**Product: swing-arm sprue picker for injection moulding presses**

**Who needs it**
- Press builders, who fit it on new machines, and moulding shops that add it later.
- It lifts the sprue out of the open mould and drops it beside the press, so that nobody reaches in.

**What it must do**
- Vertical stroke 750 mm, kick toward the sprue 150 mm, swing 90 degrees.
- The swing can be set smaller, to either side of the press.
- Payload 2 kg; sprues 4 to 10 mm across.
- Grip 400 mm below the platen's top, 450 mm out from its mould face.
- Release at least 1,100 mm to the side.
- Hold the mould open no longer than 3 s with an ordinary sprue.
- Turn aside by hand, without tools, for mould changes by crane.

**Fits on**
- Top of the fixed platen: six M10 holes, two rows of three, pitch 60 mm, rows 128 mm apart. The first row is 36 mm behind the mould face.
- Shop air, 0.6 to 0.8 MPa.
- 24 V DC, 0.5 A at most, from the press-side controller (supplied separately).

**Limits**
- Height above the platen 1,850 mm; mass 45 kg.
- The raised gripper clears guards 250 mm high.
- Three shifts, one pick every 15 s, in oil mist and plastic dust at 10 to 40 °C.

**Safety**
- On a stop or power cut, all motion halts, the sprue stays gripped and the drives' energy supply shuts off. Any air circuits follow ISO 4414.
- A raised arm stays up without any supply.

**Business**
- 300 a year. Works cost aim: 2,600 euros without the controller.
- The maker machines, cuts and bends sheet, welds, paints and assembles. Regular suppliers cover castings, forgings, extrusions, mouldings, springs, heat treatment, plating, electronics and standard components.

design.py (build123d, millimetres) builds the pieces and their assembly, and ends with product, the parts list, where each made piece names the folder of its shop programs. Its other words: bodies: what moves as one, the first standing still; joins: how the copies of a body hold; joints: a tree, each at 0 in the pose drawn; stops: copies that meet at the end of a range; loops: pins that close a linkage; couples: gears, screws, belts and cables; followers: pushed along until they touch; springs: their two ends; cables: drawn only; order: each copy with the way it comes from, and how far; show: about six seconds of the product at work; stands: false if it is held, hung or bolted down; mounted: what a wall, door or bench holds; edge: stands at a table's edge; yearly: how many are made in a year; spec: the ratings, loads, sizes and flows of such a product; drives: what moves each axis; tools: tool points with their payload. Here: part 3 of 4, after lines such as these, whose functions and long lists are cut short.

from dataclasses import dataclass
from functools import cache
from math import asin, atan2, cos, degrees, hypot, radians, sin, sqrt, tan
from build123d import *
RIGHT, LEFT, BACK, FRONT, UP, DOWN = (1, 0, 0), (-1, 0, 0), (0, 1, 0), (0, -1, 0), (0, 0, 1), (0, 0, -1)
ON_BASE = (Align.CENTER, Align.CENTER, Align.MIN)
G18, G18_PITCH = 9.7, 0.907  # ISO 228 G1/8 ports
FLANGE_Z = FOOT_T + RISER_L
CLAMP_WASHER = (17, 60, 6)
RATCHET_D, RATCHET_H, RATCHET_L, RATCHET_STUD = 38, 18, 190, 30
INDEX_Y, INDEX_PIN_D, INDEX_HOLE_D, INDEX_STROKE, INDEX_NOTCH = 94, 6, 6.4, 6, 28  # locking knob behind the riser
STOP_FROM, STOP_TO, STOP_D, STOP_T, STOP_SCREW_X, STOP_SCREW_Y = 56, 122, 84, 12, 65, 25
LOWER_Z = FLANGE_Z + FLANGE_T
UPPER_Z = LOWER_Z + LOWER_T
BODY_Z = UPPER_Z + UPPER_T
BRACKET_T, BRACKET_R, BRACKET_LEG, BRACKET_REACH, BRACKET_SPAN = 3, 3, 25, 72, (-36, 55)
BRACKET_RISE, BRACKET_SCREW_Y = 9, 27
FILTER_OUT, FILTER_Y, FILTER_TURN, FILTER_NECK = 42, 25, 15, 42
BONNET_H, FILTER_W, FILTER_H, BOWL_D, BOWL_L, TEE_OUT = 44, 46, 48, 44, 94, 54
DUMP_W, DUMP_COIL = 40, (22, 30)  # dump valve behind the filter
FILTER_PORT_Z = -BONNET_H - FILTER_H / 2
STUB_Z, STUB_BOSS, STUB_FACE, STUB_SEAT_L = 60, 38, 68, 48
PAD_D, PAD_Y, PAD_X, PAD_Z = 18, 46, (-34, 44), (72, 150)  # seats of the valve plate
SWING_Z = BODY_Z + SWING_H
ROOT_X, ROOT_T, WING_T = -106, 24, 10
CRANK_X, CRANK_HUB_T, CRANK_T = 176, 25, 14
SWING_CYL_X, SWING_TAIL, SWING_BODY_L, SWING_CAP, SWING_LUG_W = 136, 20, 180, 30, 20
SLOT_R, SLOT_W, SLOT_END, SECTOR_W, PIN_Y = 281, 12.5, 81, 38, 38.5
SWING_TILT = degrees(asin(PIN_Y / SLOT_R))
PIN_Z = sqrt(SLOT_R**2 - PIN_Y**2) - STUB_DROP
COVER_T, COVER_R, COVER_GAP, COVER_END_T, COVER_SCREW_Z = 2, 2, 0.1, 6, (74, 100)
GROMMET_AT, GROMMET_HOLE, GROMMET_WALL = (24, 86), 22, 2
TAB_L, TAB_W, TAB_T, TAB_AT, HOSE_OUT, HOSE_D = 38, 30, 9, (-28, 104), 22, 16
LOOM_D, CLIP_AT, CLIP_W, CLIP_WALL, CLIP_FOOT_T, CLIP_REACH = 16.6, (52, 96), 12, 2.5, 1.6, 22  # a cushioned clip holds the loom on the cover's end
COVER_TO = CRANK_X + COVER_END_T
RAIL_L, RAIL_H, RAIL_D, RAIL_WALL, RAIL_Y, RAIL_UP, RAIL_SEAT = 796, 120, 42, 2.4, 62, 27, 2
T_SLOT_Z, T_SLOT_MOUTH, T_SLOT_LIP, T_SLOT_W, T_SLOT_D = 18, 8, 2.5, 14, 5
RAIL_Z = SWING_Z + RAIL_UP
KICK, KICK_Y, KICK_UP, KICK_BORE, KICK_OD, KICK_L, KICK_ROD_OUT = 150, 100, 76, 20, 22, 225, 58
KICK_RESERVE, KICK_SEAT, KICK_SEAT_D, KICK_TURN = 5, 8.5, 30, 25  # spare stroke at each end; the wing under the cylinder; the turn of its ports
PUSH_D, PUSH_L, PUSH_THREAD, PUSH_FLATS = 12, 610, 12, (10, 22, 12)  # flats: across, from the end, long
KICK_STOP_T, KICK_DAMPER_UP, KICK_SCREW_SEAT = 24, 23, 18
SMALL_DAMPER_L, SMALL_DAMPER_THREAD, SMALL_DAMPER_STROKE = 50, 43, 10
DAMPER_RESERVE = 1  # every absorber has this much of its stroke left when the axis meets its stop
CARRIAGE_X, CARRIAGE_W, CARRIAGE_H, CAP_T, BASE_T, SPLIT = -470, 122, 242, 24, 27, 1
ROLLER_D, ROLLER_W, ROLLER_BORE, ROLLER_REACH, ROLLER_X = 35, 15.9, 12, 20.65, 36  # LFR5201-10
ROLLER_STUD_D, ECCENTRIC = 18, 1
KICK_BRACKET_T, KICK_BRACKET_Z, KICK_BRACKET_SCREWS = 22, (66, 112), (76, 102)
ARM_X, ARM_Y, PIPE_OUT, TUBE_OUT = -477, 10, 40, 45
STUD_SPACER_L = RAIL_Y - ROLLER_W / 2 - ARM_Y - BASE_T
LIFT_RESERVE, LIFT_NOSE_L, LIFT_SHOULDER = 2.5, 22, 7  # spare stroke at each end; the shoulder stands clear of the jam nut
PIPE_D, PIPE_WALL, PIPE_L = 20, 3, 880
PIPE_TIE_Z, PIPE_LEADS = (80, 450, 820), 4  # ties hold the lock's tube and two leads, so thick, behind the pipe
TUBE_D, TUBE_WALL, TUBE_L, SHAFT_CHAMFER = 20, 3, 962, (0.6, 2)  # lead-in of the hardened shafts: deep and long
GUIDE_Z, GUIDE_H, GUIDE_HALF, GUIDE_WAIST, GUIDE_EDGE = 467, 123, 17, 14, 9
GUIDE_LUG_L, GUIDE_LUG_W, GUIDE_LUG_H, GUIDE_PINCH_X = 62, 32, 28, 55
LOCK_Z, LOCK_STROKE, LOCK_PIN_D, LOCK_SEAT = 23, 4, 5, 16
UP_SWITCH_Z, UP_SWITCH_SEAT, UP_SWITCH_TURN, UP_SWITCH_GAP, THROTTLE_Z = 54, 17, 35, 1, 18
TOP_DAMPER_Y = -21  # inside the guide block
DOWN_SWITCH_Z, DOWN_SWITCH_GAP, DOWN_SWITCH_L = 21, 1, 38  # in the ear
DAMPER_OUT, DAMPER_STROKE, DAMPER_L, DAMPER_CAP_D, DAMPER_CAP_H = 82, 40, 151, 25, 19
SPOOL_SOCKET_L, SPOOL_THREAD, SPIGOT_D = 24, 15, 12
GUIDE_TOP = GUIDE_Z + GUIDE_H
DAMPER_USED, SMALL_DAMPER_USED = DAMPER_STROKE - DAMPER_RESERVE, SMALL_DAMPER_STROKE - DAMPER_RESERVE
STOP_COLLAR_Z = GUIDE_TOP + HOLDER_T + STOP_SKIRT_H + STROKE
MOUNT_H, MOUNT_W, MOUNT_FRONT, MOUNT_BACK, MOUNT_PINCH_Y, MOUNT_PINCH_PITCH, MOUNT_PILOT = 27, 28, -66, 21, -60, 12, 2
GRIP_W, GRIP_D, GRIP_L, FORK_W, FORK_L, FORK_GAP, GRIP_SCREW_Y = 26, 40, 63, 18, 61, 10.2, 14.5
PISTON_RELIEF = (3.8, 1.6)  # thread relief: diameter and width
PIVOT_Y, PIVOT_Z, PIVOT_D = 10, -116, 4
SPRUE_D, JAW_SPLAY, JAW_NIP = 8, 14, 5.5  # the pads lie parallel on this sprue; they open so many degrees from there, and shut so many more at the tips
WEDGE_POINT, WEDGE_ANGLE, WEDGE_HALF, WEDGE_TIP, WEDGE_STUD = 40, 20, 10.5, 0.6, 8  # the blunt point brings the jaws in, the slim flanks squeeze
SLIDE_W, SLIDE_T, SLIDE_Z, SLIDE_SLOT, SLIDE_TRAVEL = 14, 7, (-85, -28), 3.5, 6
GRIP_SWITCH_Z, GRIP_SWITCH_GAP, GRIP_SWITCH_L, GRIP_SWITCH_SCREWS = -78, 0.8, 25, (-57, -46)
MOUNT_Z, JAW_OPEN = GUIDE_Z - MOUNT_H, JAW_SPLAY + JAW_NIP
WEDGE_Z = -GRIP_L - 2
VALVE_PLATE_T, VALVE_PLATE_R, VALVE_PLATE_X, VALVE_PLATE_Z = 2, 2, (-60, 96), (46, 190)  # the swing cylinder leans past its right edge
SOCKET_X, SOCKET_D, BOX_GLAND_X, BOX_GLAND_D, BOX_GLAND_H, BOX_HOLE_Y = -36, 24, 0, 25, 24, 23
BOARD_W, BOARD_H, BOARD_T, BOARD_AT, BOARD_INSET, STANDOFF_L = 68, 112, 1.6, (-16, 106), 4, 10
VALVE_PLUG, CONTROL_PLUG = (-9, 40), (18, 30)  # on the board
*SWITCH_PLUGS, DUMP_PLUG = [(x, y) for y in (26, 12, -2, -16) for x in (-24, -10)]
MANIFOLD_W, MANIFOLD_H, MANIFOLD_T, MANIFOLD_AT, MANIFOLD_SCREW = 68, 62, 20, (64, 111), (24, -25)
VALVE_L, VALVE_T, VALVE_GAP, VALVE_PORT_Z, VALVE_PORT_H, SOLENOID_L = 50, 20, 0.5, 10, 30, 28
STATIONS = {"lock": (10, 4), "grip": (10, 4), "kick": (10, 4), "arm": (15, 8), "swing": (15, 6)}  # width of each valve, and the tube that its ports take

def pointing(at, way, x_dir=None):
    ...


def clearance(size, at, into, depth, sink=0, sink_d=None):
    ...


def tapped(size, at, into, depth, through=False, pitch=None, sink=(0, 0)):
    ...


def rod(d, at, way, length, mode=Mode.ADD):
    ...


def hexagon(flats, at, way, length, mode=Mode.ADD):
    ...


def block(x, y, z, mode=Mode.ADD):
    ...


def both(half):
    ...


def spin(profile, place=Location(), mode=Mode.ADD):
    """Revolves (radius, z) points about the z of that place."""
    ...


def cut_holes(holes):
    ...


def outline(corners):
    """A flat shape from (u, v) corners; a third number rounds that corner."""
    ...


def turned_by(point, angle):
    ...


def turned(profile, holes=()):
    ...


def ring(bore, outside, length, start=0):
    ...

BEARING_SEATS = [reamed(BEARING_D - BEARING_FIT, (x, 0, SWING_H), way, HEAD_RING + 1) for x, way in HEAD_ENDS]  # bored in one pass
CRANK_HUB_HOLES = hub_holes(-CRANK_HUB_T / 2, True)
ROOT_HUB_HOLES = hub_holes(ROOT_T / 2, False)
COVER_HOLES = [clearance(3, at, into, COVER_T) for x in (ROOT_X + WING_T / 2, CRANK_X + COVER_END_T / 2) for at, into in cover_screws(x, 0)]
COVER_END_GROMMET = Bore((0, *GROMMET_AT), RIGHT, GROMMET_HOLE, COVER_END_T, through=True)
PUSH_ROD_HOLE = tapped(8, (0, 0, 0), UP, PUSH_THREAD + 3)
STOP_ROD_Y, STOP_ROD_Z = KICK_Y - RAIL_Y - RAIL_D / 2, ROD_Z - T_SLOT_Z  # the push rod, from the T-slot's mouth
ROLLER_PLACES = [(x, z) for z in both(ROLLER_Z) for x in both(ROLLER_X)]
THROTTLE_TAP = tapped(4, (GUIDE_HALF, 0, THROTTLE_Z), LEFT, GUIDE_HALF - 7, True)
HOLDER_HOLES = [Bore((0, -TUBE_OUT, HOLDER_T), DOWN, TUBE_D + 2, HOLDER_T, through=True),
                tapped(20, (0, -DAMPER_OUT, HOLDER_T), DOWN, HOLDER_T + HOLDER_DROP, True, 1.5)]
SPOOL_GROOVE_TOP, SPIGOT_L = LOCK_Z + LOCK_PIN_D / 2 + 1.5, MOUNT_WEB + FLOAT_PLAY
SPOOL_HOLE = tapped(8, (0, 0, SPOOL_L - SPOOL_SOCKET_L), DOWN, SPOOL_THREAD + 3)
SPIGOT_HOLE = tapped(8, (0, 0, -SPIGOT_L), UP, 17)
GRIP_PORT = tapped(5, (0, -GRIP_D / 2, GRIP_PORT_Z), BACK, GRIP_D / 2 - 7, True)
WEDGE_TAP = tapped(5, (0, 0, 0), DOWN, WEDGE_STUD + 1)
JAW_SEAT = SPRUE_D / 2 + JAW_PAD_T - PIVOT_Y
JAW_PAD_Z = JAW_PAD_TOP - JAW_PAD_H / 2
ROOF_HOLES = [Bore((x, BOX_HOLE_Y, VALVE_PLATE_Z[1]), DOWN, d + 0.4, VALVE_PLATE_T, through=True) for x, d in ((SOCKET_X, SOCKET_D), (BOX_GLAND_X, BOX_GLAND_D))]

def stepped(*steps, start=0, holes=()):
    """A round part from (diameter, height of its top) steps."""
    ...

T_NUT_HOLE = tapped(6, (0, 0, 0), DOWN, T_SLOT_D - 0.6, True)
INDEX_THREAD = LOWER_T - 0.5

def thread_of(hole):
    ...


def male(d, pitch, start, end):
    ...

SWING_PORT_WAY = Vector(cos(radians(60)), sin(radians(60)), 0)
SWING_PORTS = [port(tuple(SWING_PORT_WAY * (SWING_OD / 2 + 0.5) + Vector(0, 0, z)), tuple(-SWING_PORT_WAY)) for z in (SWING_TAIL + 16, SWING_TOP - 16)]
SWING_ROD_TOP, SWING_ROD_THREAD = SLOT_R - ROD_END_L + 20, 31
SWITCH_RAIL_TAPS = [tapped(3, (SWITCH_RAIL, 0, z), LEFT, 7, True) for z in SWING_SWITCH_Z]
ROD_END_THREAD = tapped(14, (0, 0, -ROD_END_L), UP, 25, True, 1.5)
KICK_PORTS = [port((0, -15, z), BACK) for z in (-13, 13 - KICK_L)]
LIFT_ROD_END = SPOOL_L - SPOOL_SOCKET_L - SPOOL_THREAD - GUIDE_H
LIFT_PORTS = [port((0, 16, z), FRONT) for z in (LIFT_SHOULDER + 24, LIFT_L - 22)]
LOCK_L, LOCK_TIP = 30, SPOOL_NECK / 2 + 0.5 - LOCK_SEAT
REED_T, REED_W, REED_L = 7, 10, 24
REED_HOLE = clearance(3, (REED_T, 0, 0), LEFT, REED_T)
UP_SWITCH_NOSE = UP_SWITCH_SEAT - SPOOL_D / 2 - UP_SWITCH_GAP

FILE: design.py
def make_cable_tie():
    half, front = GRIP_W / 2, -GRIP_D / 2 - SLIDE_T
    with BuildPart() as part:
        with BuildSketch():
            around = outline([(-half, GRIP_D / 2), (-half, -GRIP_D / 2), (-SLIDE_W / 2, front), (SLIDE_W / 2, front), (half, -GRIP_D / 2), (half, GRIP_D / 2)])
            offset(around, 1.1)
            add(around, mode=Mode.SUBTRACT)
        extrude(amount=2, both=True)
        block((half + 0.5, half + 6), (-12, -6), both(3))
    return part.part


def make_loom_tie():
    with BuildPart() as part:
        add(ring(LOOM_D, LOOM_D + 2.2, 4, -2))
        block((LOOM_D / 2 + 0.5, LOOM_D / 2 + 5), both(3), both(3))
    return part.part


def make_pipe_tie():
    rim, back = PIPE_D / 2, PIPE_D / 2 + PIPE_LEADS
    side = [turned_by((rim, 0), 30), (4.8, back - 2), (1, back)]
    with BuildPart() as part:
        with BuildSketch():
            with BuildSketch(mode=Mode.PRIVATE) as held:
                Circle(rim)
                add(outline([*side, *[(-x, y) for x, y in side[::-1]]]))
            offset(held.sketch, 1.1)
            add(held.sketch, mode=Mode.SUBTRACT)
        extrude(amount=2, both=True)
        block(both(3), (back + 0.5, back + 5), both(3))
    return part.part


CLIP_R = LOOM_D / 2 + CLIP_WALL
CLIP_HOLE = clearance(5, (CLIP_FOOT_T - CLIP_R, CLIP_REACH, 0), LEFT, CLIP_FOOT_T)


def make_loom_clip():
    with BuildPart() as part:
        add(ring(LOOM_D, 2 * CLIP_R, CLIP_W, -CLIP_W / 2))
        block((-CLIP_R, CLIP_FOOT_T - CLIP_R), (0, CLIP_REACH + CLIP_W / 2), both(CLIP_W / 2))
        cut_holes([CLIP_HOLE])
    return part.part


ELBOW_Z, ELBOW_OUT = 12, 24


def push_in_elbow(thread, tube, needle=False):
    with BuildPart() as part:
        rod(thread, (0, 0, 0), DOWN, 6)
        hexagon(max(thread + 2, 12), (0, 0, 0), UP, 4)
        rod(14.5, (0, 0, 4), UP, 16)
        rod(tube + 5, (0, 0, ELBOW_Z), RIGHT, ELBOW_OUT - 2)
        rod(tube + 6, (ELBOW_OUT - 2, 0, ELBOW_Z), RIGHT, 2)
        if needle:
            rod(5, (0, 0, 20), UP, 3)
            rod(10, (0, 0, 23), UP, 4)
    return part.part


REDUCER_L, GRIP_ELBOW_OUT = 32, TUBE_OUT - GRIP_D / 2 - 3


def make_pipe_reducer():
    return stepped((16, 0), (22, 20), (13, REDUCER_L), start=-9)


def make_grip_elbow():
    with BuildPart() as part:
        add(stepped((5, 0), (8, GRIP_ELBOW_OUT + 4), start=-4))
        rod(8.5, (0, 0, GRIP_ELBOW_OUT), RIGHT, 13)
    return part.part


THROTTLE = (24, 16, 34)
THROTTLE_IN, THROTTLE_OUT = (14, 0, -THROTTLE[2] / 2 - 3), (14, THROTTLE[1] / 2 + 4, 9)
THROTTLE_HOLE = clearance(4, (THROTTLE[0], 0, 0), LEFT, THROTTLE[0], 5)


def make_line_throttle():
    with BuildPart() as part:
        block((0, THROTTLE[0]), both(THROTTLE[1] / 2), both(THROTTLE[2] / 2))
        fillet(part.edges().filter_by(Axis.Y), 3)
        rod(9, (14, 0, -9), FRONT, 18)
        rod(11, THROTTLE_IN, UP, 6)
        rod(11, THROTTLE_OUT, FRONT, 6)
        cut_holes([THROTTLE_HOLE])
    return part.part


GLAND_H, GUARD_D, GUARD_STRAIGHT, GUARD_R, GUARD_ANGLE = 28, 22, 45, 125, 62
GUARD_END = (GUARD_R * (1 - cos(radians(GUARD_ANGLE))), 0, GLAND_H + GUARD_STRAIGHT + GUARD_R * sin(radians(GUARD_ANGLE)))
GUARD_WAY = (sin(radians(GUARD_ANGLE)), 0, cos(radians(GUARD_ANGLE)))


def make_hose_gland():
    with BuildPart() as part:
        rod(16, (0, 0, 0), DOWN, 9)
        hexagon(24, (0, 0, 0), UP, 7)
        rod(22, (0, 0, 7), UP, 5)
        hexagon(25, (0, 0, 12), UP, 10)
        spin([(0, 22), (12.5, 22), (11, GLAND_H), (0, GLAND_H)])
        rod(12, (0, 0, -9), UP, GLAND_H + 9, Mode.SUBTRACT)
    return part.part


def make_hose_guard():
    with BuildPart() as part:
        add(ring(HOSE_D + 1, GUARD_D, GUARD_STRAIGHT, GLAND_H))
        revolve(part.faces().sort_by(Axis.Z)[-1], Axis((GUARD_R, 0, GLAND_H + GUARD_STRAIGHT), BACK), GUARD_ANGLE)
    return part.part


GUARD_CLAMP_AT, GUARD_CLAMP_W = 24, 8  # degrees along the guard's bend, and width


def make_guard_clamp():
    with BuildPart() as part:
        add(ring(GUARD_D, GUARD_D + 1.2, GUARD_CLAMP_W, -GUARD_CLAMP_W / 2))
        rod(GUARD_CLAMP_W, (-GUARD_D / 2 - 4.2, 7, 0), FRONT, 14)  # worm housing
        hexagon(7, (-GUARD_D / 2 - 4.2, -7, 0), FRONT, 5)
    return part.part


# ---------------------------------------------------------------- air supply, valves and socket

BOWL_TOP = -BONNET_H - FILTER_H
DUMP_Y = (FILTER_W + DUMP_W) / 2
FILTER_OUTLET = (0, DUMP_Y + DUMP_W / 2 + 16, FILTER_PORT_Z)
DUMP_LEAD = (0, DUMP_Y + DUMP_COIL[0] / 2 + 10, FILTER_PORT_Z + (DUMP_W + DUMP_COIL[1]) / 2)
TEE_ELBOW = (24, -TEE_OUT, FILTER_PORT_Z + 42)


def make_regulator_bonnet():
    with BuildPart() as part:
        add(stepped((FILTER_W, 10 - BONNET_H), (FILTER_NECK, -8), (FILTER_NECK + 5, 0), (FILTER_NECK, 9), (38, 34), start=-BONNET_H))
        chamfer(part.edges().sort_by(Axis.Z)[-1], 1.5)
        with PolarLocations(19.5, 16):
            with Locations((0, 0, 13)):
                Cylinder(1.5, 22, align=ON_BASE, mode=Mode.SUBTRACT)
    return part.part


def make_filter_bowl():
    return stepped((BOWL_D - 3, BOWL_TOP), start=BOWL_TOP - BOWL_L + 10)


def make_filter_body():
    with BuildPart() as part:
        block(both(FILTER_W / 2), both(FILTER_W / 2), (BOWL_TOP, -BONNET_H))
        chamfer(part.edges().filter_by(Axis.Z), 7)
        with Locations(Rot(Z=-135) * Pos(FILTER_W / 2 + 4, 0, BOWL_TOP + 10)):
            Box(5, 9, 18)  # bowl latch
        rod(BOWL_D, (0, 0, BOWL_TOP), DOWN, BOWL_L)
        fillet(part.edges().sort_by(Axis.Z)[0], 9)
        with Locations((0, 0, BOWL_TOP - 38)):
            with PolarLocations(BOWL_D / 2, 4, 45):
                Box(8, 8, 66, mode=Mode.SUBTRACT)  # windows of the bowl guard
        add(make_filter_bowl(), mode=Mode.SUBTRACT)
    return part.part


def make_dump_valve():
    coil_w, coil_h = DUMP_COIL
    with BuildPart() as part:
        with Locations((0, DUMP_Y, FILTER_PORT_Z)):
            Box(DUMP_W, DUMP_W, DUMP_W)
        chamfer(part.edges().filter_by(Axis.Z), 5)
        with Locations((0, DUMP_Y, FILTER_PORT_Z + DUMP_W / 2)):
            Box(coil_w, coil_w, coil_h, align=ON_BASE)
        rod(10, DUMP_LEAD, FRONT, 10)
        rod(16, (0, DUMP_Y, FILTER_PORT_Z - DUMP_W / 2), DOWN, 24)  # silencer
        rod(15, FILTER_OUTLET, FRONT, 16)
    return part.part


def make_filter_drain():
    return stepped((19, -11), (22, -5), (16, 0), start=-36)


def make_gauge():
    return turned([(0, 0), (6, 0), (6, 14), (17, 14), (19, 16), (19, 38), (20, 38), (20, 42), (18, 42), (18, 40), (0, 40)])


def make_inlet_tee():
    with BuildPart() as part:
        rod(17, (0, -FILTER_W / 2, FILTER_PORT_Z), FRONT, TEE_OUT - FILTER_W / 2)
        with Locations((0, -TEE_OUT, FILTER_PORT_Z)):
            add(stepped((16, -25), (22, 23), (16, 28), start=-31))
    return part.part


def make_hand_valve():
    """Screwed in below the tee. Shut, it vents the tee and the pilot line."""
    with BuildPart() as part:
        with Locations((0, -TEE_OUT, FILTER_PORT_Z - 31)):
            add(stepped((8, -65), (11.5, -61), (9, -57), (12, -50), (16, -44), (30, 0), start=-72))  # quarter-inch coupling plug below
        rod(26, (0, -TEE_OUT, FILTER_PORT_Z - 53), FRONT, 34)
        rod(7, (-15, -TEE_OUT - 28, FILTER_PORT_Z - 53), RIGHT, 30, Mode.SUBTRACT)  # for a padlock
    return part.part


def make_tee_elbow():
    with BuildPart() as part:
        rod(14, (0, -TEE_OUT, FILTER_PORT_Z + 28), UP, 21)
        rod(13, (0, *TEE_ELBOW[1:]), RIGHT, TEE_ELBOW[0] - 3)
        rod(16, TEE_ELBOW, LEFT, 3)
    return part.part


VALVE_PITCHES = [width + VALVE_GAP for width, tube in STATIONS.values()]
VALVE_X = {name: sum(VALVE_PITCHES[:k]) + (VALVE_PITCHES[k] - sum(VALVE_PITCHES)) / 2 for k, name in enumerate(STATIONS)}
MANIFOLD_HOLES = [clearance(4, (x, MANIFOLD_T, MANIFOLD_SCREW[1]), FRONT, MANIFOLD_T) for x in both(MANIFOLD_SCREW[0])]
MANIFOLD_INLETS = [(x, MANIFOLD_T / 2, -MANIFOLD_H / 2 - 17) for x in (-7, 9)]  # working air, and pilot air by way of a strainer
MANIFOLD_PLUG = (-6, MANIFOLD_T / 2, MANIFOLD_H / 2 + 14)


def make_manifold():
    with BuildPart() as part:
        block(both(MANIFOLD_W / 2), (0, MANIFOLD_T), both(MANIFOLD_H / 2))
        for inlet in MANIFOLD_INLETS:
            rod(14, inlet, UP, 18)
        rod(12, (22, MANIFOLD_T / 2, MANIFOLD_H / 2), UP, 26)  # silencer
        rod(14, (25, MANIFOLD_T / 2, -MANIFOLD_H / 2), DOWN, 26)  # pressure switch, wired within the manifold
        rod(13, MANIFOLD_PLUG, DOWN, 15)
        cut_holes(MANIFOLD_HOLES)
    return part.part


def valve(station, solenoids=2, outlets=2):
    width, tube = STATIONS[station]
    with BuildPart() as part:
        block(both(width / 2), (0, VALVE_T), both(VALVE_L / 2))
        for k in range(solenoids):
            block(both(width / 2 - 0.5), (1 + 11 * k, 11 + 11 * k), (VALVE_L / 2, VALVE_L / 2 + SOLENOID_L))
            rod(4, (0, VALVE_T, (1 - 2 * k) * (VALVE_L / 2 - 3.5)), BACK, 2)  # manual override
        for z in both(VALVE_PORT_Z)[-outlets:]:
            rod(tube + 5.5, (0, VALVE_T, z), BACK, VALVE_PORT_H - VALVE_T)
    return part.part


def make_box_gland():
    with BuildPart() as part:
        rod(BOX_GLAND_D, (0, 0, 0), DOWN, 8)
        hexagon(29, (0, 0, 0), UP, 4)
        rod(BOX_GLAND_D, (0, 0, 4), UP, 4)
        hexagon(29, (0, 0, 8), UP, 10)
        spin([(0, 18), (14, 18), (11, BOX_GLAND_H), (0, BOX_GLAND_H)])
        rod(17, (0, 0, -8), UP, BOX_GLAND_H + 8, Mode.SUBTRACT)
    return part.part


def make_control_socket():
    with BuildPart() as part:
        add(stepped((SOCKET_D, 0), (30, 3), (27, 16), start=-12))
        rod(22, (0, 0, 16), DOWN, 10, Mode.SUBTRACT)
        block((9.5, 11.5), both(1), (6, 16))  # key
    return part.part

# ---------------------------------------------------------------- where things stand

FLANGE, LOWER, UPPER, BODY, AXIS = (Pos(0, 0, z) for z in (FLANGE_Z, LOWER_Z, UPPER_Z, BODY_Z, SWING_Z))
RATCHET = Pos(0, 0, BODY_Z + CLAMP_WASHER[2])
INDEX = LOWER * pointing((0, INDEX_Y, 0), DOWN, RIGHT)
FILTER_SEAT = Pos(STOP_TO, 0, FLANGE_Z)
FILTER = FILTER_SEAT * Pos(FILTER_OUT, FILTER_Y, BRACKET_RISE - BRACKET_T) * Rot(Z=FILTER_TURN)
STUB_PLACE = BODY * pointing((STUB_FACE, 0, STUB_Z), RIGHT)
BEARINGS = [BODY * pointing(seat.at, seat.into) for seat in BEARING_SEATS]
ROOT, CRANK = AXIS * Pos(ROOT_X, 0), AXIS * Pos(CRANK_X, 0)
SWING_CYLINDER = BODY * Pos(SWING_CYL_X, 0, STUB_Z) * Rot(X=-SWING_TILT)
CRANK_PIN = AXIS * pointing((SWING_CYL_X, PIN_Y, PIN_Z), RIGHT)
PIN_NUT_Z = CRANK_X - SWING_CYL_X
SWING_SWITCHES = [SWING_CYLINDER * Pos(hole.at) for hole in SWITCH_RAIL_TAPS]
TAB = AXIS * Pos(COVER_TO, *TAB_AT)
LOOM_CLIP = AXIS * Pos(COVER_TO + CLIP_R, *CLIP_AT)
RAIL = Pos(ROOT_X + RAIL_SEAT, RAIL_Y, RAIL_Z)
KICK_CYLINDER = ROOT * pointing((KICK_SEAT, KICK_Y, KICK_UP), LEFT, UP) * Rot(Z=KICK_TURN)
KICK_BANDS = [KICK_CYLINDER * Pos(0, 0, z) for z in (-41, 41 - KICK_L)]  # out and home
KICK_SWITCHES = [band * Pos(KICK_OD / 2, 0) for band in KICK_BANDS]
PUSH_ROD = KICK_CYLINDER * Pos(0, 0, KICK_ROD_OUT - PUSH_THREAD)
CARRIAGE = Pos(CARRIAGE_X, ARM_Y, RAIL_Z)
KICK_BRACKET = CARRIAGE * Pos(-CARRIAGE_W / 2, 0)
KICK_STOPS = [Pos(CARRIAGE_X - CARRIAGE_W / 2 + x, RAIL_Y + RAIL_D / 2, RAIL_Z + T_SLOT_Z) for x in (-KICK_BRACKET_T - KICK, KICK_STOP_T)]  # out and home
KICK_DAMPERS = [place * pointing((x, STOP_ROD_Y, STOP_ROD_Z + KICK_DAMPER_UP), way) for place, x, way in zip(KICK_STOPS, (-DAMPER_RESERVE, DAMPER_RESERVE - KICK_STOP_T), (RIGHT, LEFT))]
ROLLER_STUDS = [CARRIAGE * pointing((x, BASE_T, z), BACK, RIGHT) for x, z in ROLLER_PLACES]
ROLLERS = [place * Pos(0, 0, STUD_SPACER_L) for place in ROLLER_STUDS]
ROLLER_WASHERS = [place * Pos(-ECCENTRIC, 0, ROLLER_W) for place in ROLLERS]
GUIDE, LIFT, GRIP = (Pos(ARM_X, ARM_Y, z) for z in (GUIDE_Z, GUIDE_TOP, MOUNT_Z))
PIPE = LIFT * Pos(PIPE_OUT, 0, -GUIDE_LUG_H - 1)
PIPE_ELBOW = PIPE * Pos(0, 0, PIPE_L) * Rot(Z=115)
PIPE_TIES = [PIPE * Pos(0, 0, z) for z in PIPE_TIE_Z]
TUBE = GRIP * Pos(0, -TUBE_OUT)
GLAND = TUBE * Pos(0, 0, TUBE_L)
STOP_COLLAR = Pos(ARM_X, ARM_Y - TUBE_OUT, STOP_COLLAR_Z)
DAMPER = LIFT * HOLDER_HOLES[1].seat
LOCK = GUIDE * pointing((0, LOCK_SEAT, LOCK_Z), BACK, UP)
UP_SWITCH = GUIDE * Rot(Z=-UP_SWITCH_TURN) * pointing((UP_SWITCH_SEAT, 0, UP_SWITCH_Z), RIGHT, UP)
TOP_DAMPER = GUIDE * pointing((0, TOP_DAMPER_Y, DAMPER_RESERVE), DOWN)
PRESSED_IN = Pos(0, 0, -SMALL_DAMPER_USED)  # the rod of a small absorber, with its axis on the stop
DOWN_SWITCH = LIFT * pointing((DAMPER_CAP_D / 2 + DOWN_SWITCH_GAP, -DAMPER_OUT, DOWN_SWITCH_Z), RIGHT)
SPIGOT_END = GRIP * pointing((0, 0, MOUNT_H - SPIGOT_L), DOWN)
GUARD_CLAMP = GLAND * Pos(GUARD_R, 0, GLAND_H + GUARD_STRAIGHT) * Rot(Y=GUARD_CLAMP_AT) * Pos(-GUARD_R, 0)
LINE_THROTTLE = GUIDE * Pos(THROTTLE_TAP.at)
JAWS = [GRIP * Rot(Z=turn) * Pos(0, PIVOT_Y, PIVOT_Z) for turn in (0, 180)]
JAW_PADS = [jaw * Rot(X=JAW_SPLAY) * pointing((0, JAW_SEAT, JAW_PAD_Z), FRONT, way) for jaw, way in zip(JAWS, (RIGHT, LEFT))]
GRIP_ELBOW = GRIP * pointing(GRIP_PORT.at, FRONT, UP)
SWITCH_SLIDE = GRIP * Pos(0, -GRIP_D / 2)
GRIP_SWITCH = GRIP * pointing((0, -WEDGE_HALF - GRIP_SWITCH_GAP, GRIP_SWITCH_Z), FRONT)
SWITCH_SCREWS = [*[SWITCH_SLIDE * pointing((0, -SLIDE_T, z), FRONT) for z in GRIP_SWITCH_SCREWS], *[place * REED_HOLE.seat for place in SWING_SWITCHES]]
VALVE_PLATE = BODY * Pos(0, PAD_Y)
MANIFOLD = VALVE_PLATE * Pos(MANIFOLD_AT[0], VALVE_PLATE_T, MANIFOLD_AT[1])
VALVES = {name: MANIFOLD * Pos(x, MANIFOLD_T, (MANIFOLD_H - VALVE_L) / 2) for name, x in VALVE_X.items()}
BOARD = VALVE_PLATE * pointing((BOARD_AT[0], STANDOFF_L, BOARD_AT[1]), BACK, LEFT)
SOCKET, BOX_GLAND = (VALVE_PLATE * hole.seat for hole in ROOF_HOLES)
COVER_GROMMET = CRANK * pointing(COVER_END_GROMMET.at, RIGHT)
CONTROLLERS = [*[SWING_CYLINDER * pointing(p.at, SWING_PORT_WAY, SWING_PORT_WAY.rotate(Axis.Z, 90)) for p in SWING_PORTS],
               *[KICK_CYLINDER * pointing(p.at, FRONT, way) for p, way in zip(KICK_PORTS, (DOWN, (-0.8, 0, 0.6)))]]
LIFT_ELBOWS = [LIFT * pointing(p.at, BACK, way) for p, way in zip(LIFT_PORTS, (DOWN, (-0.8, 0, 0.6)))]


def spot(place, *at):
    return [round(v, 3) for v in (place * Pos(*at)).position] if at else [round(v, 3) for v in place.position]


def heading(place, way):
    return [round(v, 4) for v in (place * Pos(way)).position - place.position]


# ---------------------------------------------------------------- hoses, tubes and leads

def leaving(body, place, at, way):
    return [(body, Vector(spot(place, *at)), Vector(heading(place, way)))]


def entering(body, place, at, way):
    """way points out of the fitting."""
    return [(name, point, -out) for name, point, out in leaving(body, place, at, way)]


def via(body, *points):
    """Points on the way; one with six numbers also gives the direction there."""
    return [(body, Vector(p[:3]), Vector(p[3:]).normalized() if p[3:] else None) for p in points]


def directed(stops):
    out = []
    for k, (body, point, way) in enumerate(stops):
        before, after = point - stops[max(k - 1, 0)][1], stops[min(k + 1, len(stops) - 1)][1] - point
        if way is None:
            way = before * after.length**2 + after * before.length**2 if before.length and after.length else before + after
        out.append((body, point, way.normalized()))
    return out


def beside(stops, across, behind):
    """The same way for a neighbour in the loom."""
    sides = [(body, point, way, way.cross(Vector(BACK)).normalized()) for body, point, way in directed(stops)]
    return [(body, point + side * across + side.cross(way) * behind, way) for body, point, way, side in sides]


def line(d, finish, *parts):
    stops = directed([stop for part in parts for stop in part])
    return {"d": d, "finish": finish, "through": [[body, [round(v, 2) for v in point], [round(v, 3) for v in way]] for body, point, way in stops]}


def from_elbow(body, place):
    return leaving(body, place, (ELBOW_OUT, 0, ELBOW_Z), RIGHT)


def from_reed(body, place, end):
    return leaving(body, place, (REED_T / 2, 0, end * REED_L / 2), (0, 0, end))


def to_valve(station, side, reach=0):
    """Into the upper (1) or lower (-1) port of a valve; reach: by a quarter turn from so far behind it."""
    place = VALVES[station] * Pos(0, VALVE_PORT_H, side * VALVE_PORT_Z)
    return entering("head", place, (reach, reach, 0), RIGHT) * (reach > 0) + entering("head", place, (0, 0, 0), BACK)


def to_board(plug, turn):
    """Over the box, down through its gland at that turn about the middle, and onto a plug."""
    x, y = turned_by((6, 0), turn) if turn is not None else (0, 0)
    return [*entering("head", BOX_GLAND, (x + 22, y + 12, BOX_GLAND_H + 22), (0.9, 0.4, 0)), *entering("head", BOX_GLAND, (x, y, BOX_GLAND_H), UP), *entering("head", BOX_GLAND, (x, y, -7), UP),
            *entering("head", BOARD, (plug[0], plug[1] + 16, BOARD_T + 16), BACK), *entering("head", BOARD, (*plug, BOARD_T), UP)]


def through_cover(y, z):
    return [stop for x in (-4, COVER_END_T + 4) for stop in leaving("rail", CRANK, (x, GROMMET_AT[0] + y, GROMMET_AT[1] + z), RIGHT)]


HOSE, TUBING, LEAD = "black rubber", "black plastic", "#3a3b40 plastic"
ARCH = [*leaving("arm", GLAND, (0, 0, GLAND_H), UP), *leaving("arm", GLAND, (0, 0, GLAND_H + GUARD_STRAIGHT), UP), *leaving("arm", GLAND, GUARD_END, GUARD_WAY),
        *via("carriage", (-138, -10, 1620, 1, 0.1, -0.15)), *via("rail", (133, 10, 1375, 0.45, 0, -0.9)), *leaving("rail", TAB, (HOSE_OUT, 0, TAB_T), DOWN),
        *leaving("rail", TAB, (HOSE_OUT, 0, -TAB_T), DOWN), *via("head", (232, 35, 690), (242, 48, 570), (225, 95, 455, -0.35, 0.45, -0.8), (150, 170, 428, -0.9, 0.4, 0.25), (92, 185, 498, -0.2, 0, 1))]
LOOM_OFFSET = 1.5  # the bundle's middle lies so far behind its two large tubes
LOOM = [*via("carriage", (-556, 100, 1505, -0.4, 0.6, -0.7), (-555, 185, 1340), (-460, 170, 1160)), *via("rail", (-222, 180, 1062, 1, -0.1, -0.05), (122, 50, 1040, 1, -0.3, -0.25)),
        *leaving("rail", LOOM_CLIP, (0, -LOOM_OFFSET, 0), DOWN), *via("head", (251, 62, 600), (228, 95, 490, -0.55, 0.45, -0.7))]
ON_THE_PIPE = [stop for place in PIPE_TIES for stop in leaving("carriage", place, (0, (PIPE_D + PIPE_LEADS) / 2, 0), UP)]
UP_THE_ARM = [ON_THE_PIPE[0], *via("carriage", (-400, 28, 700, 0, 0, 1), (-400, 28, 950, 0, 0, 1)), *ON_THE_PIPE[1:],
              *via("carriage", (-470, 62, 1490, -0.3, 0.3, 1), (-515, 80, 1545, -0.9, 0.4, -0.1))]
TO_THE_BOX = via("head", (170, 140, 480, -0.8, 0.3, 0.5), (110, 125, 590, -0.5, -0.3, 0.8))
SWING_LOOP = [*via("rail", (252, 14, 850, 0.6, 0, -0.8)), *via("head", (287, 14, 774, 0, 0, -1), (240, 14, 712, -1, 0, 0), (204, 20, 760, 0.1, 0.1, 1), (238, 28, 828, 1, 0.1, 0), (260, 40, 790, 0, 0.2, -1))]
SUPPLY_LOOP = [*via("base", (136, 142, 366, 0.1, 0.1, 1), (158, 178, 470, 0, 0.7, 0.7)), *via("head", (112, 240, 490, -1, 0, -0.3))]
DOWN_FROM_COVER = via("head", (240, 62, 680, 0.1, 0.1, -1), (243, 72, 590, -0.1, 0.2, -1), (215, 110, 500, -0.6, 0.5, -0.5))

CABLES = [
    line(HOSE_D, HOSE, ARCH),
    # Gripper air and the grip switch's lead rise inside the guide tube and the hose.
    line(4, TUBING, leaving("arm", GRIP_ELBOW, (13, 0, GRIP_ELBOW_OUT), RIGHT), beside(ARCH, 0, 3), via("head", (68, 160, 538, -0.6, -0.75, 0.1)), to_valve("grip", 1)),
    line(3, LEAD, leaving("arm", GRIP_SWITCH, (0, 0, GRIP_SWITCH_L), UP), leaving("arm", GRIP, (8, -TUBE_OUT - 7, GRIP_SWITCH_Z + 18), UP),
         leaving("arm", TUBE, (0, -3.5, -4), UP), beside(ARCH, 0, -3.5), via("head", (70, 140, 600, -0.4, -0.6, 0.7)), to_board(SWITCH_PLUGS[0], 0)),
    # Vertical cylinder: down, and up by way of the air pipe and the throttle.
    line(8, TUBING, from_elbow("carriage", LIFT_ELBOWS[1]), beside(LOOM, 4, 0), via("head", (165, 135, 500, -0.9, 0.2, 0.4)), to_valve("arm", 1, 36)),
    line(8, TUBING, from_elbow("carriage", PIPE_ELBOW), via("carriage", (-478, 66, 1505, -0.5, 0.4, 0.75), (-520, 82, 1530, -0.9, 0.3, -0.2)), beside(LOOM, -4, 0), via("head", (165, 130, 470, -0.9, 0.2, 0.3)), to_valve("arm", -1, 36)),
    line(6, "#d9d6c4 plastic", leaving("carriage", PIPE, (0, 0, -REDUCER_L), DOWN), via("carriage", (-416, 36, 465, 0.1, 0.1, -1), (-431, 23, 441, -0.75, -0.65, 0)), entering("carriage", LINE_THROTTLE, THROTTLE_IN, DOWN)),
    line(6, TUBING, leaving("carriage", LINE_THROTTLE, THROTTLE_OUT, BACK), via("carriage", (-452, 46, 520, -0.3, 0, 1)), entering("carriage", LIFT_ELBOWS[0], (ELBOW_OUT, 0, ELBOW_Z), RIGHT)),
    # Arm lock, up switch and down switch
    line(4, TUBING, leaving("carriage", LOCK, (16, 0, LOCK_L - 8), RIGHT), via("carriage", (-450, 56, 560)), UP_THE_ARM, beside(LOOM, 0, 5),
         via("head", (165, 170, 505, -0.9, 0.3, 0.3)), to_valve("lock", 1, 76)),
    line(3, LEAD, leaving("carriage", UP_SWITCH, (0, 0, 36), UP), via("carriage", (-406, -18, 546, 0.2, 0.6, 0.8), (-416, 30, 582, -0.7, 0.3, 0.6)), beside(UP_THE_ARM, 3.5, -1), beside(LOOM, 3, 7),
         beside(TO_THE_BOX, 3, 0), to_board(SWITCH_PLUGS[1], 45)),
    line(3, LEAD, leaving("carriage", DOWN_SWITCH, (0, 0, DOWN_SWITCH_L), UP), via("carriage", (-406, -50, 608, 0, 1, -0.1), (-412, 12, 604)), beside(UP_THE_ARM, -3.5, -1), beside(LOOM, -3, 7), beside(TO_THE_BOX, -3, 0),
         to_board(SWITCH_PLUGS[2], 90)),
    # Kick cylinder and its switches, with loops for the swing
    line(4, TUBING, from_elbow("rail", CONTROLLERS[2]), via("rail", (70, 44, 876)), through_cover(4, 3), via("rail", (250, 24, 885, 0.7, 0, -0.7), (248, 26, 823, -0.7, 0, -0.7)),
         via("head", (220, 50, 760, 0, 0.2, -1)), beside(DOWN_FROM_COVER, 3, 0), via("head", (150, 150, 510, -0.9, 0.2, 0.3)), to_valve("kick", 1, 56)),
    line(4, TUBING, from_elbow("rail", CONTROLLERS[3]), via("rail", (90, 44, 846, 0, -1, -0.3), (118, 20, 854, 0.8, -0.1, 0.5)), through_cover(-4, 2), via("rail", (243, 18, 875, 0.6, 0, -0.8), (240, 20, 822, -0.7, 0, -0.7)),
         via("head", (214, 46, 760, 0, 0.2, -1)), beside(DOWN_FROM_COVER, -2, 0), via("head", (150, 150, 490, -0.9, 0.2, 0.3)), to_valve("kick", -1, 56)),
    line(3, LEAD, from_reed("rail", KICK_SWITCHES[0], -1), via("rail", (80, 44, 894)), through_cover(2, -4), beside(SWING_LOOP, 0, 0), beside(DOWN_FROM_COVER, 0, 4),
         beside(TO_THE_BOX, 0, 4), to_board(SWITCH_PLUGS[3], 135)),
    line(3, LEAD, from_reed("rail", KICK_SWITCHES[1], 1), via("rail", (50, 80, 896, 0, -1, 0), (96, 36, 886)), through_cover(-2, -4), beside(SWING_LOOP, 0, -3.2), beside(DOWN_FROM_COVER, 3.2, 4),
         beside(TO_THE_BOX, 3.2, 4), to_board(SWITCH_PLUGS[4], 180)),
    # Swing cylinder and its switches
    line(6, TUBING, from_elbow("swing barrel", CONTROLLERS[0]), via("head", (128, 104, 508, 0, 1, 0.1), (108, 127, 518, -1, 0, 0.1)), to_valve("swing", -1)),
    line(6, TUBING, from_elbow("swing barrel", CONTROLLERS[1]), via("head", (100, 135, 596, -0.3, 0.2, -0.9)), to_valve("swing", 1)),
    line(3, LEAD, from_reed("swing barrel", SWING_SWITCHES[0], 1), via("swing barrel", (188, 42, 578, 0, 1, 0.2)), via("head", (150, 120, 600, -1, 0.3, 0.2)), to_board(SWITCH_PLUGS[5], 225)),
    line(3, LEAD, from_reed("swing barrel", SWING_SWITCHES[1], -1), via("swing barrel", (190, 44, 582, 0, 1, -0.2)), via("head", (150, 120, 606, -1, 0.3, 0.2)), to_board(SWITCH_PLUGS[6], 270)),
    # Valve multicore, the dump valve's lead, and the socket's wires
    line(5, LEAD, leaving("head", MANIFOLD, MANIFOLD_PLUG, UP), via("head", (54, 80, 625, -0.2, 0.3, 1)), to_board(VALVE_PLUG, None)),
    line(3, LEAD, leaving("base", FILTER, DUMP_LEAD, BACK), via("base", (142, 124, 380, 0, 0.4, 1)), beside(SUPPLY_LOOP[1:], 0, 6), via("head", (60, 170, 580, -0.3, -0.7, 0.6)), to_board(DUMP_PLUG, 315)),
    line(4, LEAD, leaving("head", SOCKET, (0, 0, -12), DOWN), entering("head", BOARD, (CONTROL_PLUG[0], CONTROL_PLUG[1] + 16, BOARD_T + 16), BACK), entering("head", BOARD, (*CONTROL_PLUG, BOARD_T), UP)),
    # Air supply: working air through the dump valve, and pilot air from the tee
    line(8, TUBING, leaving("base", FILTER, FILTER_OUTLET, BACK), SUPPLY_LOOP, via("head", (57, 95, 446, 0, -1, 0)), entering("head", MANIFOLD, MANIFOLD_INLETS[0], DOWN)),
    line(8, TUBING, leaving("base", FILTER, TEE_ELBOW, RIGHT), via("base", (286, 8, 290, 0.3, 0.2, -0.9), (265, 77, 164), (199, 91, 142), (131, 92, 163), (73, 125, 269)),
         via("head", (73, 150, 400, 0, -0.5, 0.85), (73, 95, 446, 0, -1, 0)), entering("head", MANIFOLD, MANIFOLD_INLETS[1], DOWN)),
]
LOOM_MIDDLE = beside(LOOM, 0, LOOM_OFFSET)
LOOM_TIES = [(body, pointing(point, way)) for body, point, way in LOOM_MIDDLE[1:-3] + LOOM_MIDDLE[-1:]]


# ---------------------------------------------------------------- the product

WHITE, BLACK, BRIGHT = "#ecebe2 paint", "black anodised", "zinc steel"
S235, C45, DC01, FREE, SHAFTING = "mild steel S235", "steel C45", "steel DC01", "free-cutting steel 11SMnPb30", "hardened shaft steel"
AL, AL_SHEET, AL_CAST, AL_PROFILE = "aluminium 6061-T6", "aluminium 5052-H32", "aluminium A356", "aluminium 6063-T6"
CRMO, BRASS, IRON = "alloy steel 42CrMo4", "brass C360", "ductile cast iron EN-GJS-500-7"
MADE = {
    "Foot": (S235, WHITE), "Riser tube": (S235, WHITE), "Top flange": (S235, WHITE), "Lower disc": (S235, BRIGHT), "Upper disc": (S235, BRIGHT),
    "Kingpin": (C45, BRIGHT), "Clamp washer": (FREE, BRIGHT), "Swivel dog": (S235, BRIGHT), "Stop plate": (S235, BRIGHT), "Stop post": (S235, BRIGHT),
    "Filter bracket": (S235, "dark grey paint"), "Body": (AL_CAST, WHITE), "Data plate": (AL_SHEET, "#8d9096 paint"), "Maker plate": (AL_SHEET, "#9aa5ad paint"),
    "Pivot stub": (C45, "nickel"), "Swing shaft": (C45, "nickel"), "Crank": (IRON, WHITE), "Pin spacer": (FREE, "nickel"), "Root bracket": (AL_CAST, WHITE),
    "Top cover": (AL_SHEET, WHITE), "Cover end": (AL_SHEET, WHITE), "Hose tab": (AL, "aluminium"), "Rail": (AL_PROFILE, "anodised aluminium"),
    "Track": (SHAFTING, "chrome"), "Rail end": (AL, WHITE), "Push rod": (SHAFTING, "chrome"), "Kick bracket": (AL, "aluminium"), "Kick stop": (AL, "aluminium"),
    "Carriage cap": (AL, WHITE), "Carriage base": (AL, WHITE), "Roller stud": (C45, BRIGHT), "Air pipe": (AL, "aluminium"), "Guide tube": (SHAFTING, "chrome"),
    "Guide block": (AL_CAST, WHITE), "Damper holder": (AL, WHITE), "Stop collar": (AL, "aluminium"), "Lock spool": (C45, BRIGHT),
    "Gripper mount": (AL, BLACK), "Gripper body": (AL, BLACK), "Gripper plug": (AL, "aluminium"), "Gripper piston": (BRASS, "brass"),
    "Switch slide": (AL, BLACK), "Wedge": (CRMO, "blackened steel"), "Jaw": (CRMO, "blackened steel"), "Jaw pad": (CRMO, "blackened steel"),
    "Return spring": ("spring steel", "steel"), "Jaw spring": ("spring steel", "steel"),
    "Valve plate": (DC01, WHITE), "Box cover": (DC01, WHITE), "Junction board": ("FR4", "green plastic"),
}
STANDARD = {
    "Flange screw": "ISO4762 M10x25", "Flange washer": "ISO7089 M10", "Dog bolt": "ISO4017 M6x14",
    "Stop plate screw": "ISO4762 M8x25", "Post screw": "ISO4762 M8x25", "Stop washer": "ISO7089 M8", "Filter bolt": "ISO4017 M6x12", "Body screw": "ISO4762 M8x20",
    "Stub screw": "ISO4762 M8x12", "Stub set screw": "ISO4026 M6x10", "Pinch stud": "ROD M8x40", "Pinch nut": "ISO4032 M8", "Pinch washer": "ISO7089 M8", "Key screw": "ISO4026 M6x8",
    "Crank pin": "ISO4762 M12x70", "Crank nut": "ISO7040 M12", "Rod end nut": "ISO4035 M14x1.5", "Rail screw": "ISO4762 M8x35", "Rail end screw": "ISO7380 M8x16",
    "Cover screw": "ISO7380 M3x8", "Cover end screw": "ISO4762 M6x16", "Tab screw": "ISO4762 M4x12", "Push rod nut": "ISO4035 M8", "Kick stop screw": "ISO4762 M6x25",
    "Kick damper nut": "ISO4035 M12x1", "Roller screw": "ISO4762 M6x45", "Bracket screw": "ISO4762 M6x35", "Carriage screw": "ISO4762 M6x30",
    "Pipe screw": "ISO4762 M5x25", "Holder screw": "ISO4762 M5x25", "Collar screw": "ISO4762 M6x25", "Throttle screw": "ISO4762 M4x25",
    "Spool screw": "ISO4762 M8x16", "Spool washer": "ISO7089 M8", "Down switch nut": "ISO4035 M8x1",
    "Mount screw": "ISO4762 M4x22", "Gripper screw": "ISO4762 M4x30", "Grip switch nut": "ISO4035 M5x0.5", "Pad screw": "ISO4762 M3x10", "Switch screw": "ISO7380 M3x12",
    "O-ring": "ORING 16x2", "Plate screw": "ISO4762 M5x12", "Standoff": "STANDOFF M3x10", "Board screw": "ISO7380 M3x8", "Clinch nut": "CLINCH M4",
    "Manifold screw": "ISO4762 M4x25", "Box screw": "ISO7380 M4x8", "Clip screw": "ISO4762 M5x12",
}


def bought(name, material, finish, grams, *threads, **more):
    return {"bought": name, "material": material, "finish": finish, "grams": grams, **({"threads": list(threads)} if threads else {}), **more}


BEARING, ROLLER = "deep groove ball bearing 6008-2RS C3 40x68x15", "track roller bearing LFR5201-10 12x35x15.9"
SWING_UNIT, KICK_UNIT = "air cylinder 63 bore x 80 stroke, cushioned, single clevis, 0.5 MPa", "air cylinder 20 bore x 160 stroke, cushioned, 0.5 MPa"
LIFT_UNIT, LOCK_UNIT = "air cylinder 25 bore x 755 stroke, cushioned, long rod end M8, 0.5 MPa", "pin air cylinder 10 bore x 4 stroke, spring extended, with pull ring, 4 mm tube"
ARM_ABSORBER, SMALL_ABSORBER = "hydraulic shock absorber M20x1.5, 40 stroke, spring return", "hydraulic shock absorber M12x1, 10 stroke, spring return"
FILTER_UNIT = "filter-regulator G1/4 with gauge, lockable venting hand valve, tee and dump valve 24 V 0.5 W, 0.8 MPa"  # soft start; 8 mm tube
VALVE_UNIT = "manifold with one 3/2 and four 5/3 closed-centre valves 24 V 0.5 W"  # external pilot, pressure switch, ports as in STATIONS
ROD_END, RATCHET_UNIT = "ball rod end ISO 12240-4, bore 14, M14x1.5", "ratchet clamp handle with stud M16x30"
INDEX_UNIT, BOX_GLAND_UNIT = "spring index plunger M12x1.5, pin 6, with knob and rest position", "cable gland M25x1.5 with nine-hole insert and lock nut"
REED, G18_MALE = "reed position switch 24 V 40 mA", male(G18, G18_PITCH, 0, -6)
BOUGHT = {
    "Ratchet screw": bought(RATCHET_UNIT, "steel", "blackened steel", 160, male(16, 2, 0, -RATCHET_STUD)), "Ratchet handle": bought(RATCHET_UNIT, "steel", "black plastic", 180),
    "Index plunger": bought(INDEX_UNIT, "steel", "blackened steel", 12, male(12, 1.5, 0, -INDEX_THREAD)), "Index knob": bought(INDEX_UNIT, "steel", "black plastic", 16),
    "Jaw pin": bought("hardened dowel pin ISO 8734 4x18", "steel", "steel", 2),
    "Bearing outer ring": bought(BEARING, "steel", "steel", 120), "Bearing inner ring": bought(BEARING, "steel", "steel", 75),
    "Circlip": bought("circlip DIN 471 40x1.75", "spring steel", "blackened steel", 6, flexible=True), "Key": bought("parallel key DIN 6885 AB 12x8x25", "steel", "steel", 18),
    "Bore circlip": bought("circlip DIN 472 68x2.5", "spring steel", "blackened steel", 16, flexible=True), "Crank washer": bought("washer ISO 7093 13x37x3", "steel", BRIGHT, 22),
    "Kick cylinder nut": bought("mounting nut M20x1.5, 26 across flats", "steel", BRIGHT, 15, thread_of(tapped(20, (0, 0, 0), UP, 7, True, 1.5))),
    "Arm cylinder nut": bought("mounting nut M22x1.5, 27 across flats", "steel", BRIGHT, 12, thread_of(tapped(22, (0, 0, 0), UP, 6, True, 1.5))),
    "Stub washer": bought("washer 8.4x20x1.5", "steel", BRIGHT, 3), "Roller washer": bought("washer ISO 7093 6.4x18x1.6", "steel", BRIGHT, 3),
    "Swing cylinder": bought(SWING_UNIT, "aluminium", "#a9abab paint", 950, *map(thread_of, SWING_PORTS + SWITCH_RAIL_TAPS)),
    "Swing cylinder rod": bought(SWING_UNIT, "steel", "chrome", 430, male(14, 1.5, SWING_ROD_TOP, SWING_ROD_TOP - SWING_ROD_THREAD)),
    "Rod end": bought(ROD_END, "steel", BRIGHT, 110, thread_of(ROD_END_THREAD)), "Rod end ball": bought(ROD_END, "steel", "steel", 45),
    "Kick cylinder": bought(KICK_UNIT, "stainless steel", "stainless steel", 170, male(20, 1.5, 18, 0), *map(thread_of, KICK_PORTS)),
    "Kick cylinder rod": bought(KICK_UNIT, "steel", "chrome", 100, male(8, 1.25, KICK_ROD_OUT, KICK_ROD_OUT - 20)),
    "Arm cylinder": bought(LIFT_UNIT, "stainless steel", "stainless steel", 720, male(22, 1.5, LIFT_SHOULDER - LIFT_NOSE_L, LIFT_SHOULDER), *map(thread_of, LIFT_PORTS)),
    "Arm cylinder rod": bought(LIFT_UNIT, "steel", "chrome", 560, male(8, 1.25, LIFT_ROD_END, LIFT_ROD_END + SPOOL_THREAD)),
    "Lock cylinder": bought(LOCK_UNIT, "brass", "dark grey paint", 30, male(12, 1, -7, 0)), "Lock pin": bought(LOCK_UNIT, "stainless steel", "steel", 10),
    "Arm damper": bought(ARM_ABSORBER, "steel", "nickel", 230, male(20, 1.5, 0, -52)), "Arm damper rod": bought(ARM_ABSORBER, "steel", "#55565a paint", 55),
    "Arm damper nut": bought("lock nut M20x1.5, 24 across flats", "steel", "#6b6258 paint", 12, thread_of(tapped(20, (0, 0, 0), UP, 6, True, 1.5))),
    **{name: bought(SMALL_ABSORBER, "steel", "nickel", 32, male(12, 1, 0, -SMALL_DAMPER_THREAD)) for name in ("Kick damper", "Top damper")},
    **{name: bought(SMALL_ABSORBER, "steel", "chrome", 4) for name in ("Kick damper rod", "Top damper rod")},
    "Roller": bought(ROLLER, "steel", "steel", 58), "Roller inner ring": bought(ROLLER, "steel", "steel", 20),
    "Ball bushing": bought("linear ball bushing KH2030 20x28x30", "steel", "steel", 33),
    "T-nut": bought("T-slot nut M6", "steel", BRIGHT, 8, thread_of(T_NUT_HOLE)),
    "Clamp lever": bought("adjustable clamping lever, screw M6x25", "zinc", "black plastic", 45, male(6, 1, 0, -25)),
    "Reed switch": bought(REED, "plastic", "#55565a plastic", 12),
    "Kick switch band": bought("switch mounting band 22", "stainless steel", "stainless steel", 2, flexible=True),
    "Down switch": bought("inductive proximity switch M8x1, range 2 mm, 24 V 10 mA, short barrel", "stainless steel", "nickel", 12, male(8, 1, 0, DOWN_SWITCH_L)),
    "Up switch": bought("inductive proximity switch M8x1, range 2 mm, 24 V 10 mA", "plastic", "black plastic", 18, male(8, 1, 0, -UP_SWITCH_NOSE)),
    "Grip switch": bought("inductive proximity switch M5x0.5, range 1.5 mm, 24 V 10 mA", "stainless steel", "blackened steel", 4, male(5, 0.5, 0, GRIP_SWITCH_L)),
    "Cable tie": bought("cable tie 4 x 150", "PA6", "#cfd8dc plastic", 1, flexible=True),
    "Loom tie": bought("cable tie 4 x 100", "PA6", "#cfd8dc plastic", 1, flexible=True),
    "Pipe tie": bought("cable tie 4 x 150", "PA6", "#cfd8dc plastic", 1, flexible=True),
    "Loom clip": bought("cushioned P-clip 16 x 12, long foot, for M5", "steel", "black rubber", 9),
    "Guard clamp": bought("worm-drive hose clip 16 to 25", "stainless steel", "stainless steel", 9),
    "Speed controller": bought("meter-out speed controller G1/8, push-in 6 mm", "brass", "#d9d6c4 plastic", 20, G18_MALE),
    "Kick speed controller": bought("meter-out speed controller G1/8, push-in 4 mm", "brass", "#d9d6c4 plastic", 18, G18_MALE),
    "Arm port controller": bought("one-way restrictor G1/8, fixed 1.8 mm orifice for exhaust, push-in 8 mm", "brass", "black plastic", 20, G18_MALE),
    "Arm port elbow": bought("push-in elbow G1/8, 6 mm", "brass", "black plastic", 12, G18_MALE),
    "Pipe elbow": bought("push-in elbow M16x1.5, 8 mm", "brass", "black plastic", 24, male(16, 1.5, 0, -6)),
    "Pipe reducer": bought("push-in connector M16x1.5, 6 mm", "brass", "black plastic", 24, male(16, 1.5, 0, -9)),
    "Grip elbow": bought("long push-in elbow M5, 4 mm", "brass", "black plastic", 6, male(5, 0.8, 0, -4)),
    "Line throttle": bought("in-line speed controller, push-in 6 mm", "plastic", "#ece8cf plastic", 22),
    "Hose gland": bought("hose gland M16x1.5 with bend guard", "brass", "nickel", 45, male(16, 1.5, 0, -9)),
    "Hose guard": bought("hose gland M16x1.5 with bend guard", "PVC", "#77775f plastic", 28),
    "Regulator bonnet": bought(FILTER_UNIT, "plastic", "#2c2c30 plastic", 90, male(FILTER_NECK, 1.5, 9, 0)),
    "Filter body": bought(FILTER_UNIT, "aluminium", "#cfd1c2 paint", 250), "Filter bowl": bought(FILTER_UNIT, "plastic", "#3b2f31 plastic", 40),
    "Filter drain": bought(FILTER_UNIT, "plastic", "black plastic", 15),
    "Gauge": bought(FILTER_UNIT, "steel", "#3a3b40 paint", 50), "Inlet tee": bought(FILTER_UNIT, "steel", "#9fae8f paint", 110),
    "Tee elbow": bought(FILTER_UNIT, "plastic", "#3c3d48 plastic", 15), "Hand valve": bought(FILTER_UNIT, "aluminium", "#c8302a paint", 110), "Dump valve": bought(FILTER_UNIT, "aluminium", "#3a3b40 paint", 220),
    "Regulator nut": bought("panel nut M42x1.5", "zinc", "dark grey paint", 20, thread_of(tapped(FILTER_NECK, (0, 0, 0), UP, 5, True, 1.5))),
    "Manifold": bought(VALVE_UNIT, "aluminium", "aluminium", 260),
    **{f"{name} valve": bought(VALVE_UNIT, "aluminium", "#c9c9c0 plastic", grams) for name, grams in (("Lock", 45), ("Grip", 55), ("Kick", 55), ("Arm", 85), ("Swing", 85))},
    "Control socket": bought("keyed round panel socket, 26 pins, 24 V 3 A", "aluminium", "nickel", 28),
    "Socket nut": bought("keyed round panel socket, 26 pins, 24 V 3 A", "aluminium", "nickel", 4),
    "Box gland": bought(BOX_GLAND_UNIT, "PA6", "black plastic", 16, male(BOX_GLAND_D, 1.5, 0, -8)),

    "Box gland nut": bought(BOX_GLAND_UNIT, "PA6", "black plastic", 2, thread_of(tapped(BOX_GLAND_D, (0, 0, 0), UP, 5, True, 1.5))),
    "Cover grommet": bought("grommet 22 x 18 x 6", "rubber", "black rubber", 3),
    "Hose grommet": bought("grommet 20 x 16 x 9", "rubber", "black rubber", 4), "Tube bush": bought("push-in cable bush for a 14 hole", "rubber", "black rubber", 1),
}
BOUGHT["Control socket"]["threads"] = [male(SOCKET_D, 1, 0, -12)]
BOUGHT["Socket nut"]["threads"] = [thread_of(tapped(SOCKET_D, (0, 0, 0), UP, 3, True, 1))]
PIECES = {**{name: {"folder": name.lower().replace(" ", "_"), "material": material, "finish": finish} for name, (material, finish) in MADE.items()},
          **{name: {"bought": size} for name, size in STANDARD.items()}, **BOUGHT}
PIECES["Rail"]["set"] = True
PIECES["Lock spool"]["threads"] = [thread_of(SPOOL_HOLE), thread_of(SPIGOT_HOLE)]
PIECES["Gripper piston"]["threads"] = [male(5, 0.8, WEDGE_Z - WEDGE_STUD, WEDGE_Z - PISTON_RELIEF[1])]
PIECES["Wedge"]["threads"] = [thread_of(WEDGE_TAP)]
PIECES["Push rod"]["threads"] = [thread_of(PUSH_ROD_HOLE)]
PIECES["Crank"]["threads"] = [thread_of(CRANK_HUB_HOLES[1])]
PIECES["Root bracket"]["threads"] = [thread_of(ROOT_HUB_HOLES[1])]
for name in ("Flange screw", "Body screw", "Crank nut", "Pad screw"):
    PIECES[name]["finish"] = "blackened steel"
for name in ("Carriage screw", "Crank pin", "Switch screw"):
    PIECES[name]["finish"] = BRIGHT


def copies(name, count=1, first=1):
    return [f"{name}-{k}" for k in range(first, first + count)]


def some(*names):
    """Copies by name: "Key-2" itself, "Key*2" both, "Key" the only one."""
    return [c for n in names for c in ([n] if n[-1].isdigit() and n[-2] == "-" else copies(n.split("*")[0], int(n.split("*")[1]) if "*" in n else 1))]


def put(way, travel, *names):
    return {"put": some(*names), "from": list(way), "travel": travel}


def first(*names):
    return {"put": some(*names)}


def tie(name):
    return {"put": some(name), "in_place": "tied"}


def group(name, way, travel, *steps):
    return [{"group": name, "steps": list(steps)}, {"put": ["@" + name], "from": list(way), "travel": travel}]


def joined(how, *pairs):
    return [[*some(a), *some(b), how] for a, b in pairs]


def slide(name, on, moves, place, way, travel, **more):
    return {"name": name, "type": "slide", "on": on, "moves": moves, "at": spot(place), "axis": heading(place, way), "range": [0, travel], **more}


def hinge(name, on, moves, place, way, ends=None, **more):
    return {"name": name, "type": "hinge", "on": on, "moves": moves, "at": spot(place), "axis": heading(place, way), **({"range": ends} if ends else {}), **more}


def stop(joint, at, *between):
    return {"joint": joint, "at": at, "between": some(*between)}


def ties_on(body):
    return [f"Loom tie-{k}" for k, (carrier, place) in enumerate(LOOM_TIES, 1) if carrier == body]


VALVE_NAMES = [f"{station.title()} valve" for station in STATIONS]
SWING_AXIS = heading(SWING_CYLINDER, UP)
COVER_SCREW_WAY = [-v for v in COVER_HOLES[0].into]
ORDER = [
    first("Foot"), put(UP, 20, "Riser tube"), put(UP, 20, "Top flange"),
    *group("lower disc", UP, 30, first("Lower disc"), put(DOWN, 40, "Kingpin"), put(DOWN, 30, "Index plunger", "Index knob")),
    put(DOWN, 10, "Flange washer*4"), put(DOWN, 40, "Flange screw*4"),
    put(UP, 30, "Upper disc"), put(UP, 20, "Clamp washer"), put(UP, 40, "Ratchet screw", "Ratchet handle"),
    *group("stop", RIGHT, 80, first("Stop plate"), put(UP, 20, "Stop post"), put(DOWN, 30, "Post screw")),
    put(DOWN, 10, "Stop washer*2"), put(DOWN, 35, "Stop plate screw*2"), put(UP, 20, "Swivel dog*2"), put(UP, 25, "Dog bolt*2"),
    put(RIGHT, 20, "Filter bracket"), put(RIGHT, 80, "Filter bolt*2"),
    *group("body", UP, 50, first("Body"), put(RIGHT, 60, "Pivot stub"), put(DOWN, 55, "Stub set screw"), put(LEFT, 30, "Bore circlip-1"), put(RIGHT, 30, "Bore circlip-2"),
           *group("shaft", LEFT, 250, first("Swing shaft"), put(RIGHT, 240, "Bearing outer ring-1", "Bearing inner ring-1")),
           put(RIGHT, 140, "Bearing outer ring-2", "Bearing inner ring-2"), put(RIGHT, 120, "Circlip"), put(FRONT, 10, "Data plate", "Maker plate")),
    put(UP, 30, "Body screw*4"), put(FRONT, 20, "Key*2"),
    *group("swing cylinder", RIGHT, 60, first("Swing cylinder", "Swing cylinder rod"), put(RIGHT, 10, "Reed switch*2"), put(RIGHT, 20, "Switch screw-3", "Switch screw-4"),
           put(SWING_AXIS, 35, "Rod end nut"), put(SWING_AXIS, 30, "Rod end", "Rod end ball"), put(RIGHT, 30, "Pin spacer"), put(LEFT, 75, "Crank pin"),
           put(heading(CONTROLLERS[0], UP), 20, "Speed controller*2")),
    put(RIGHT, 10, "Stub washer"), put(RIGHT, 25, "Stub screw"), put(LEFT, 40, "Root bracket"), put(RIGHT, 50, "Crank"), put(RIGHT, 30, "Crank washer"), put(RIGHT, 30, "Crank nut"),
    put(FRONT, 60, "Pinch stud*2"), put(FRONT, 30, "Pinch washer*2"), put(FRONT, 30, "Pinch nut*2"), put(FRONT, 20, "Key screw*2"),
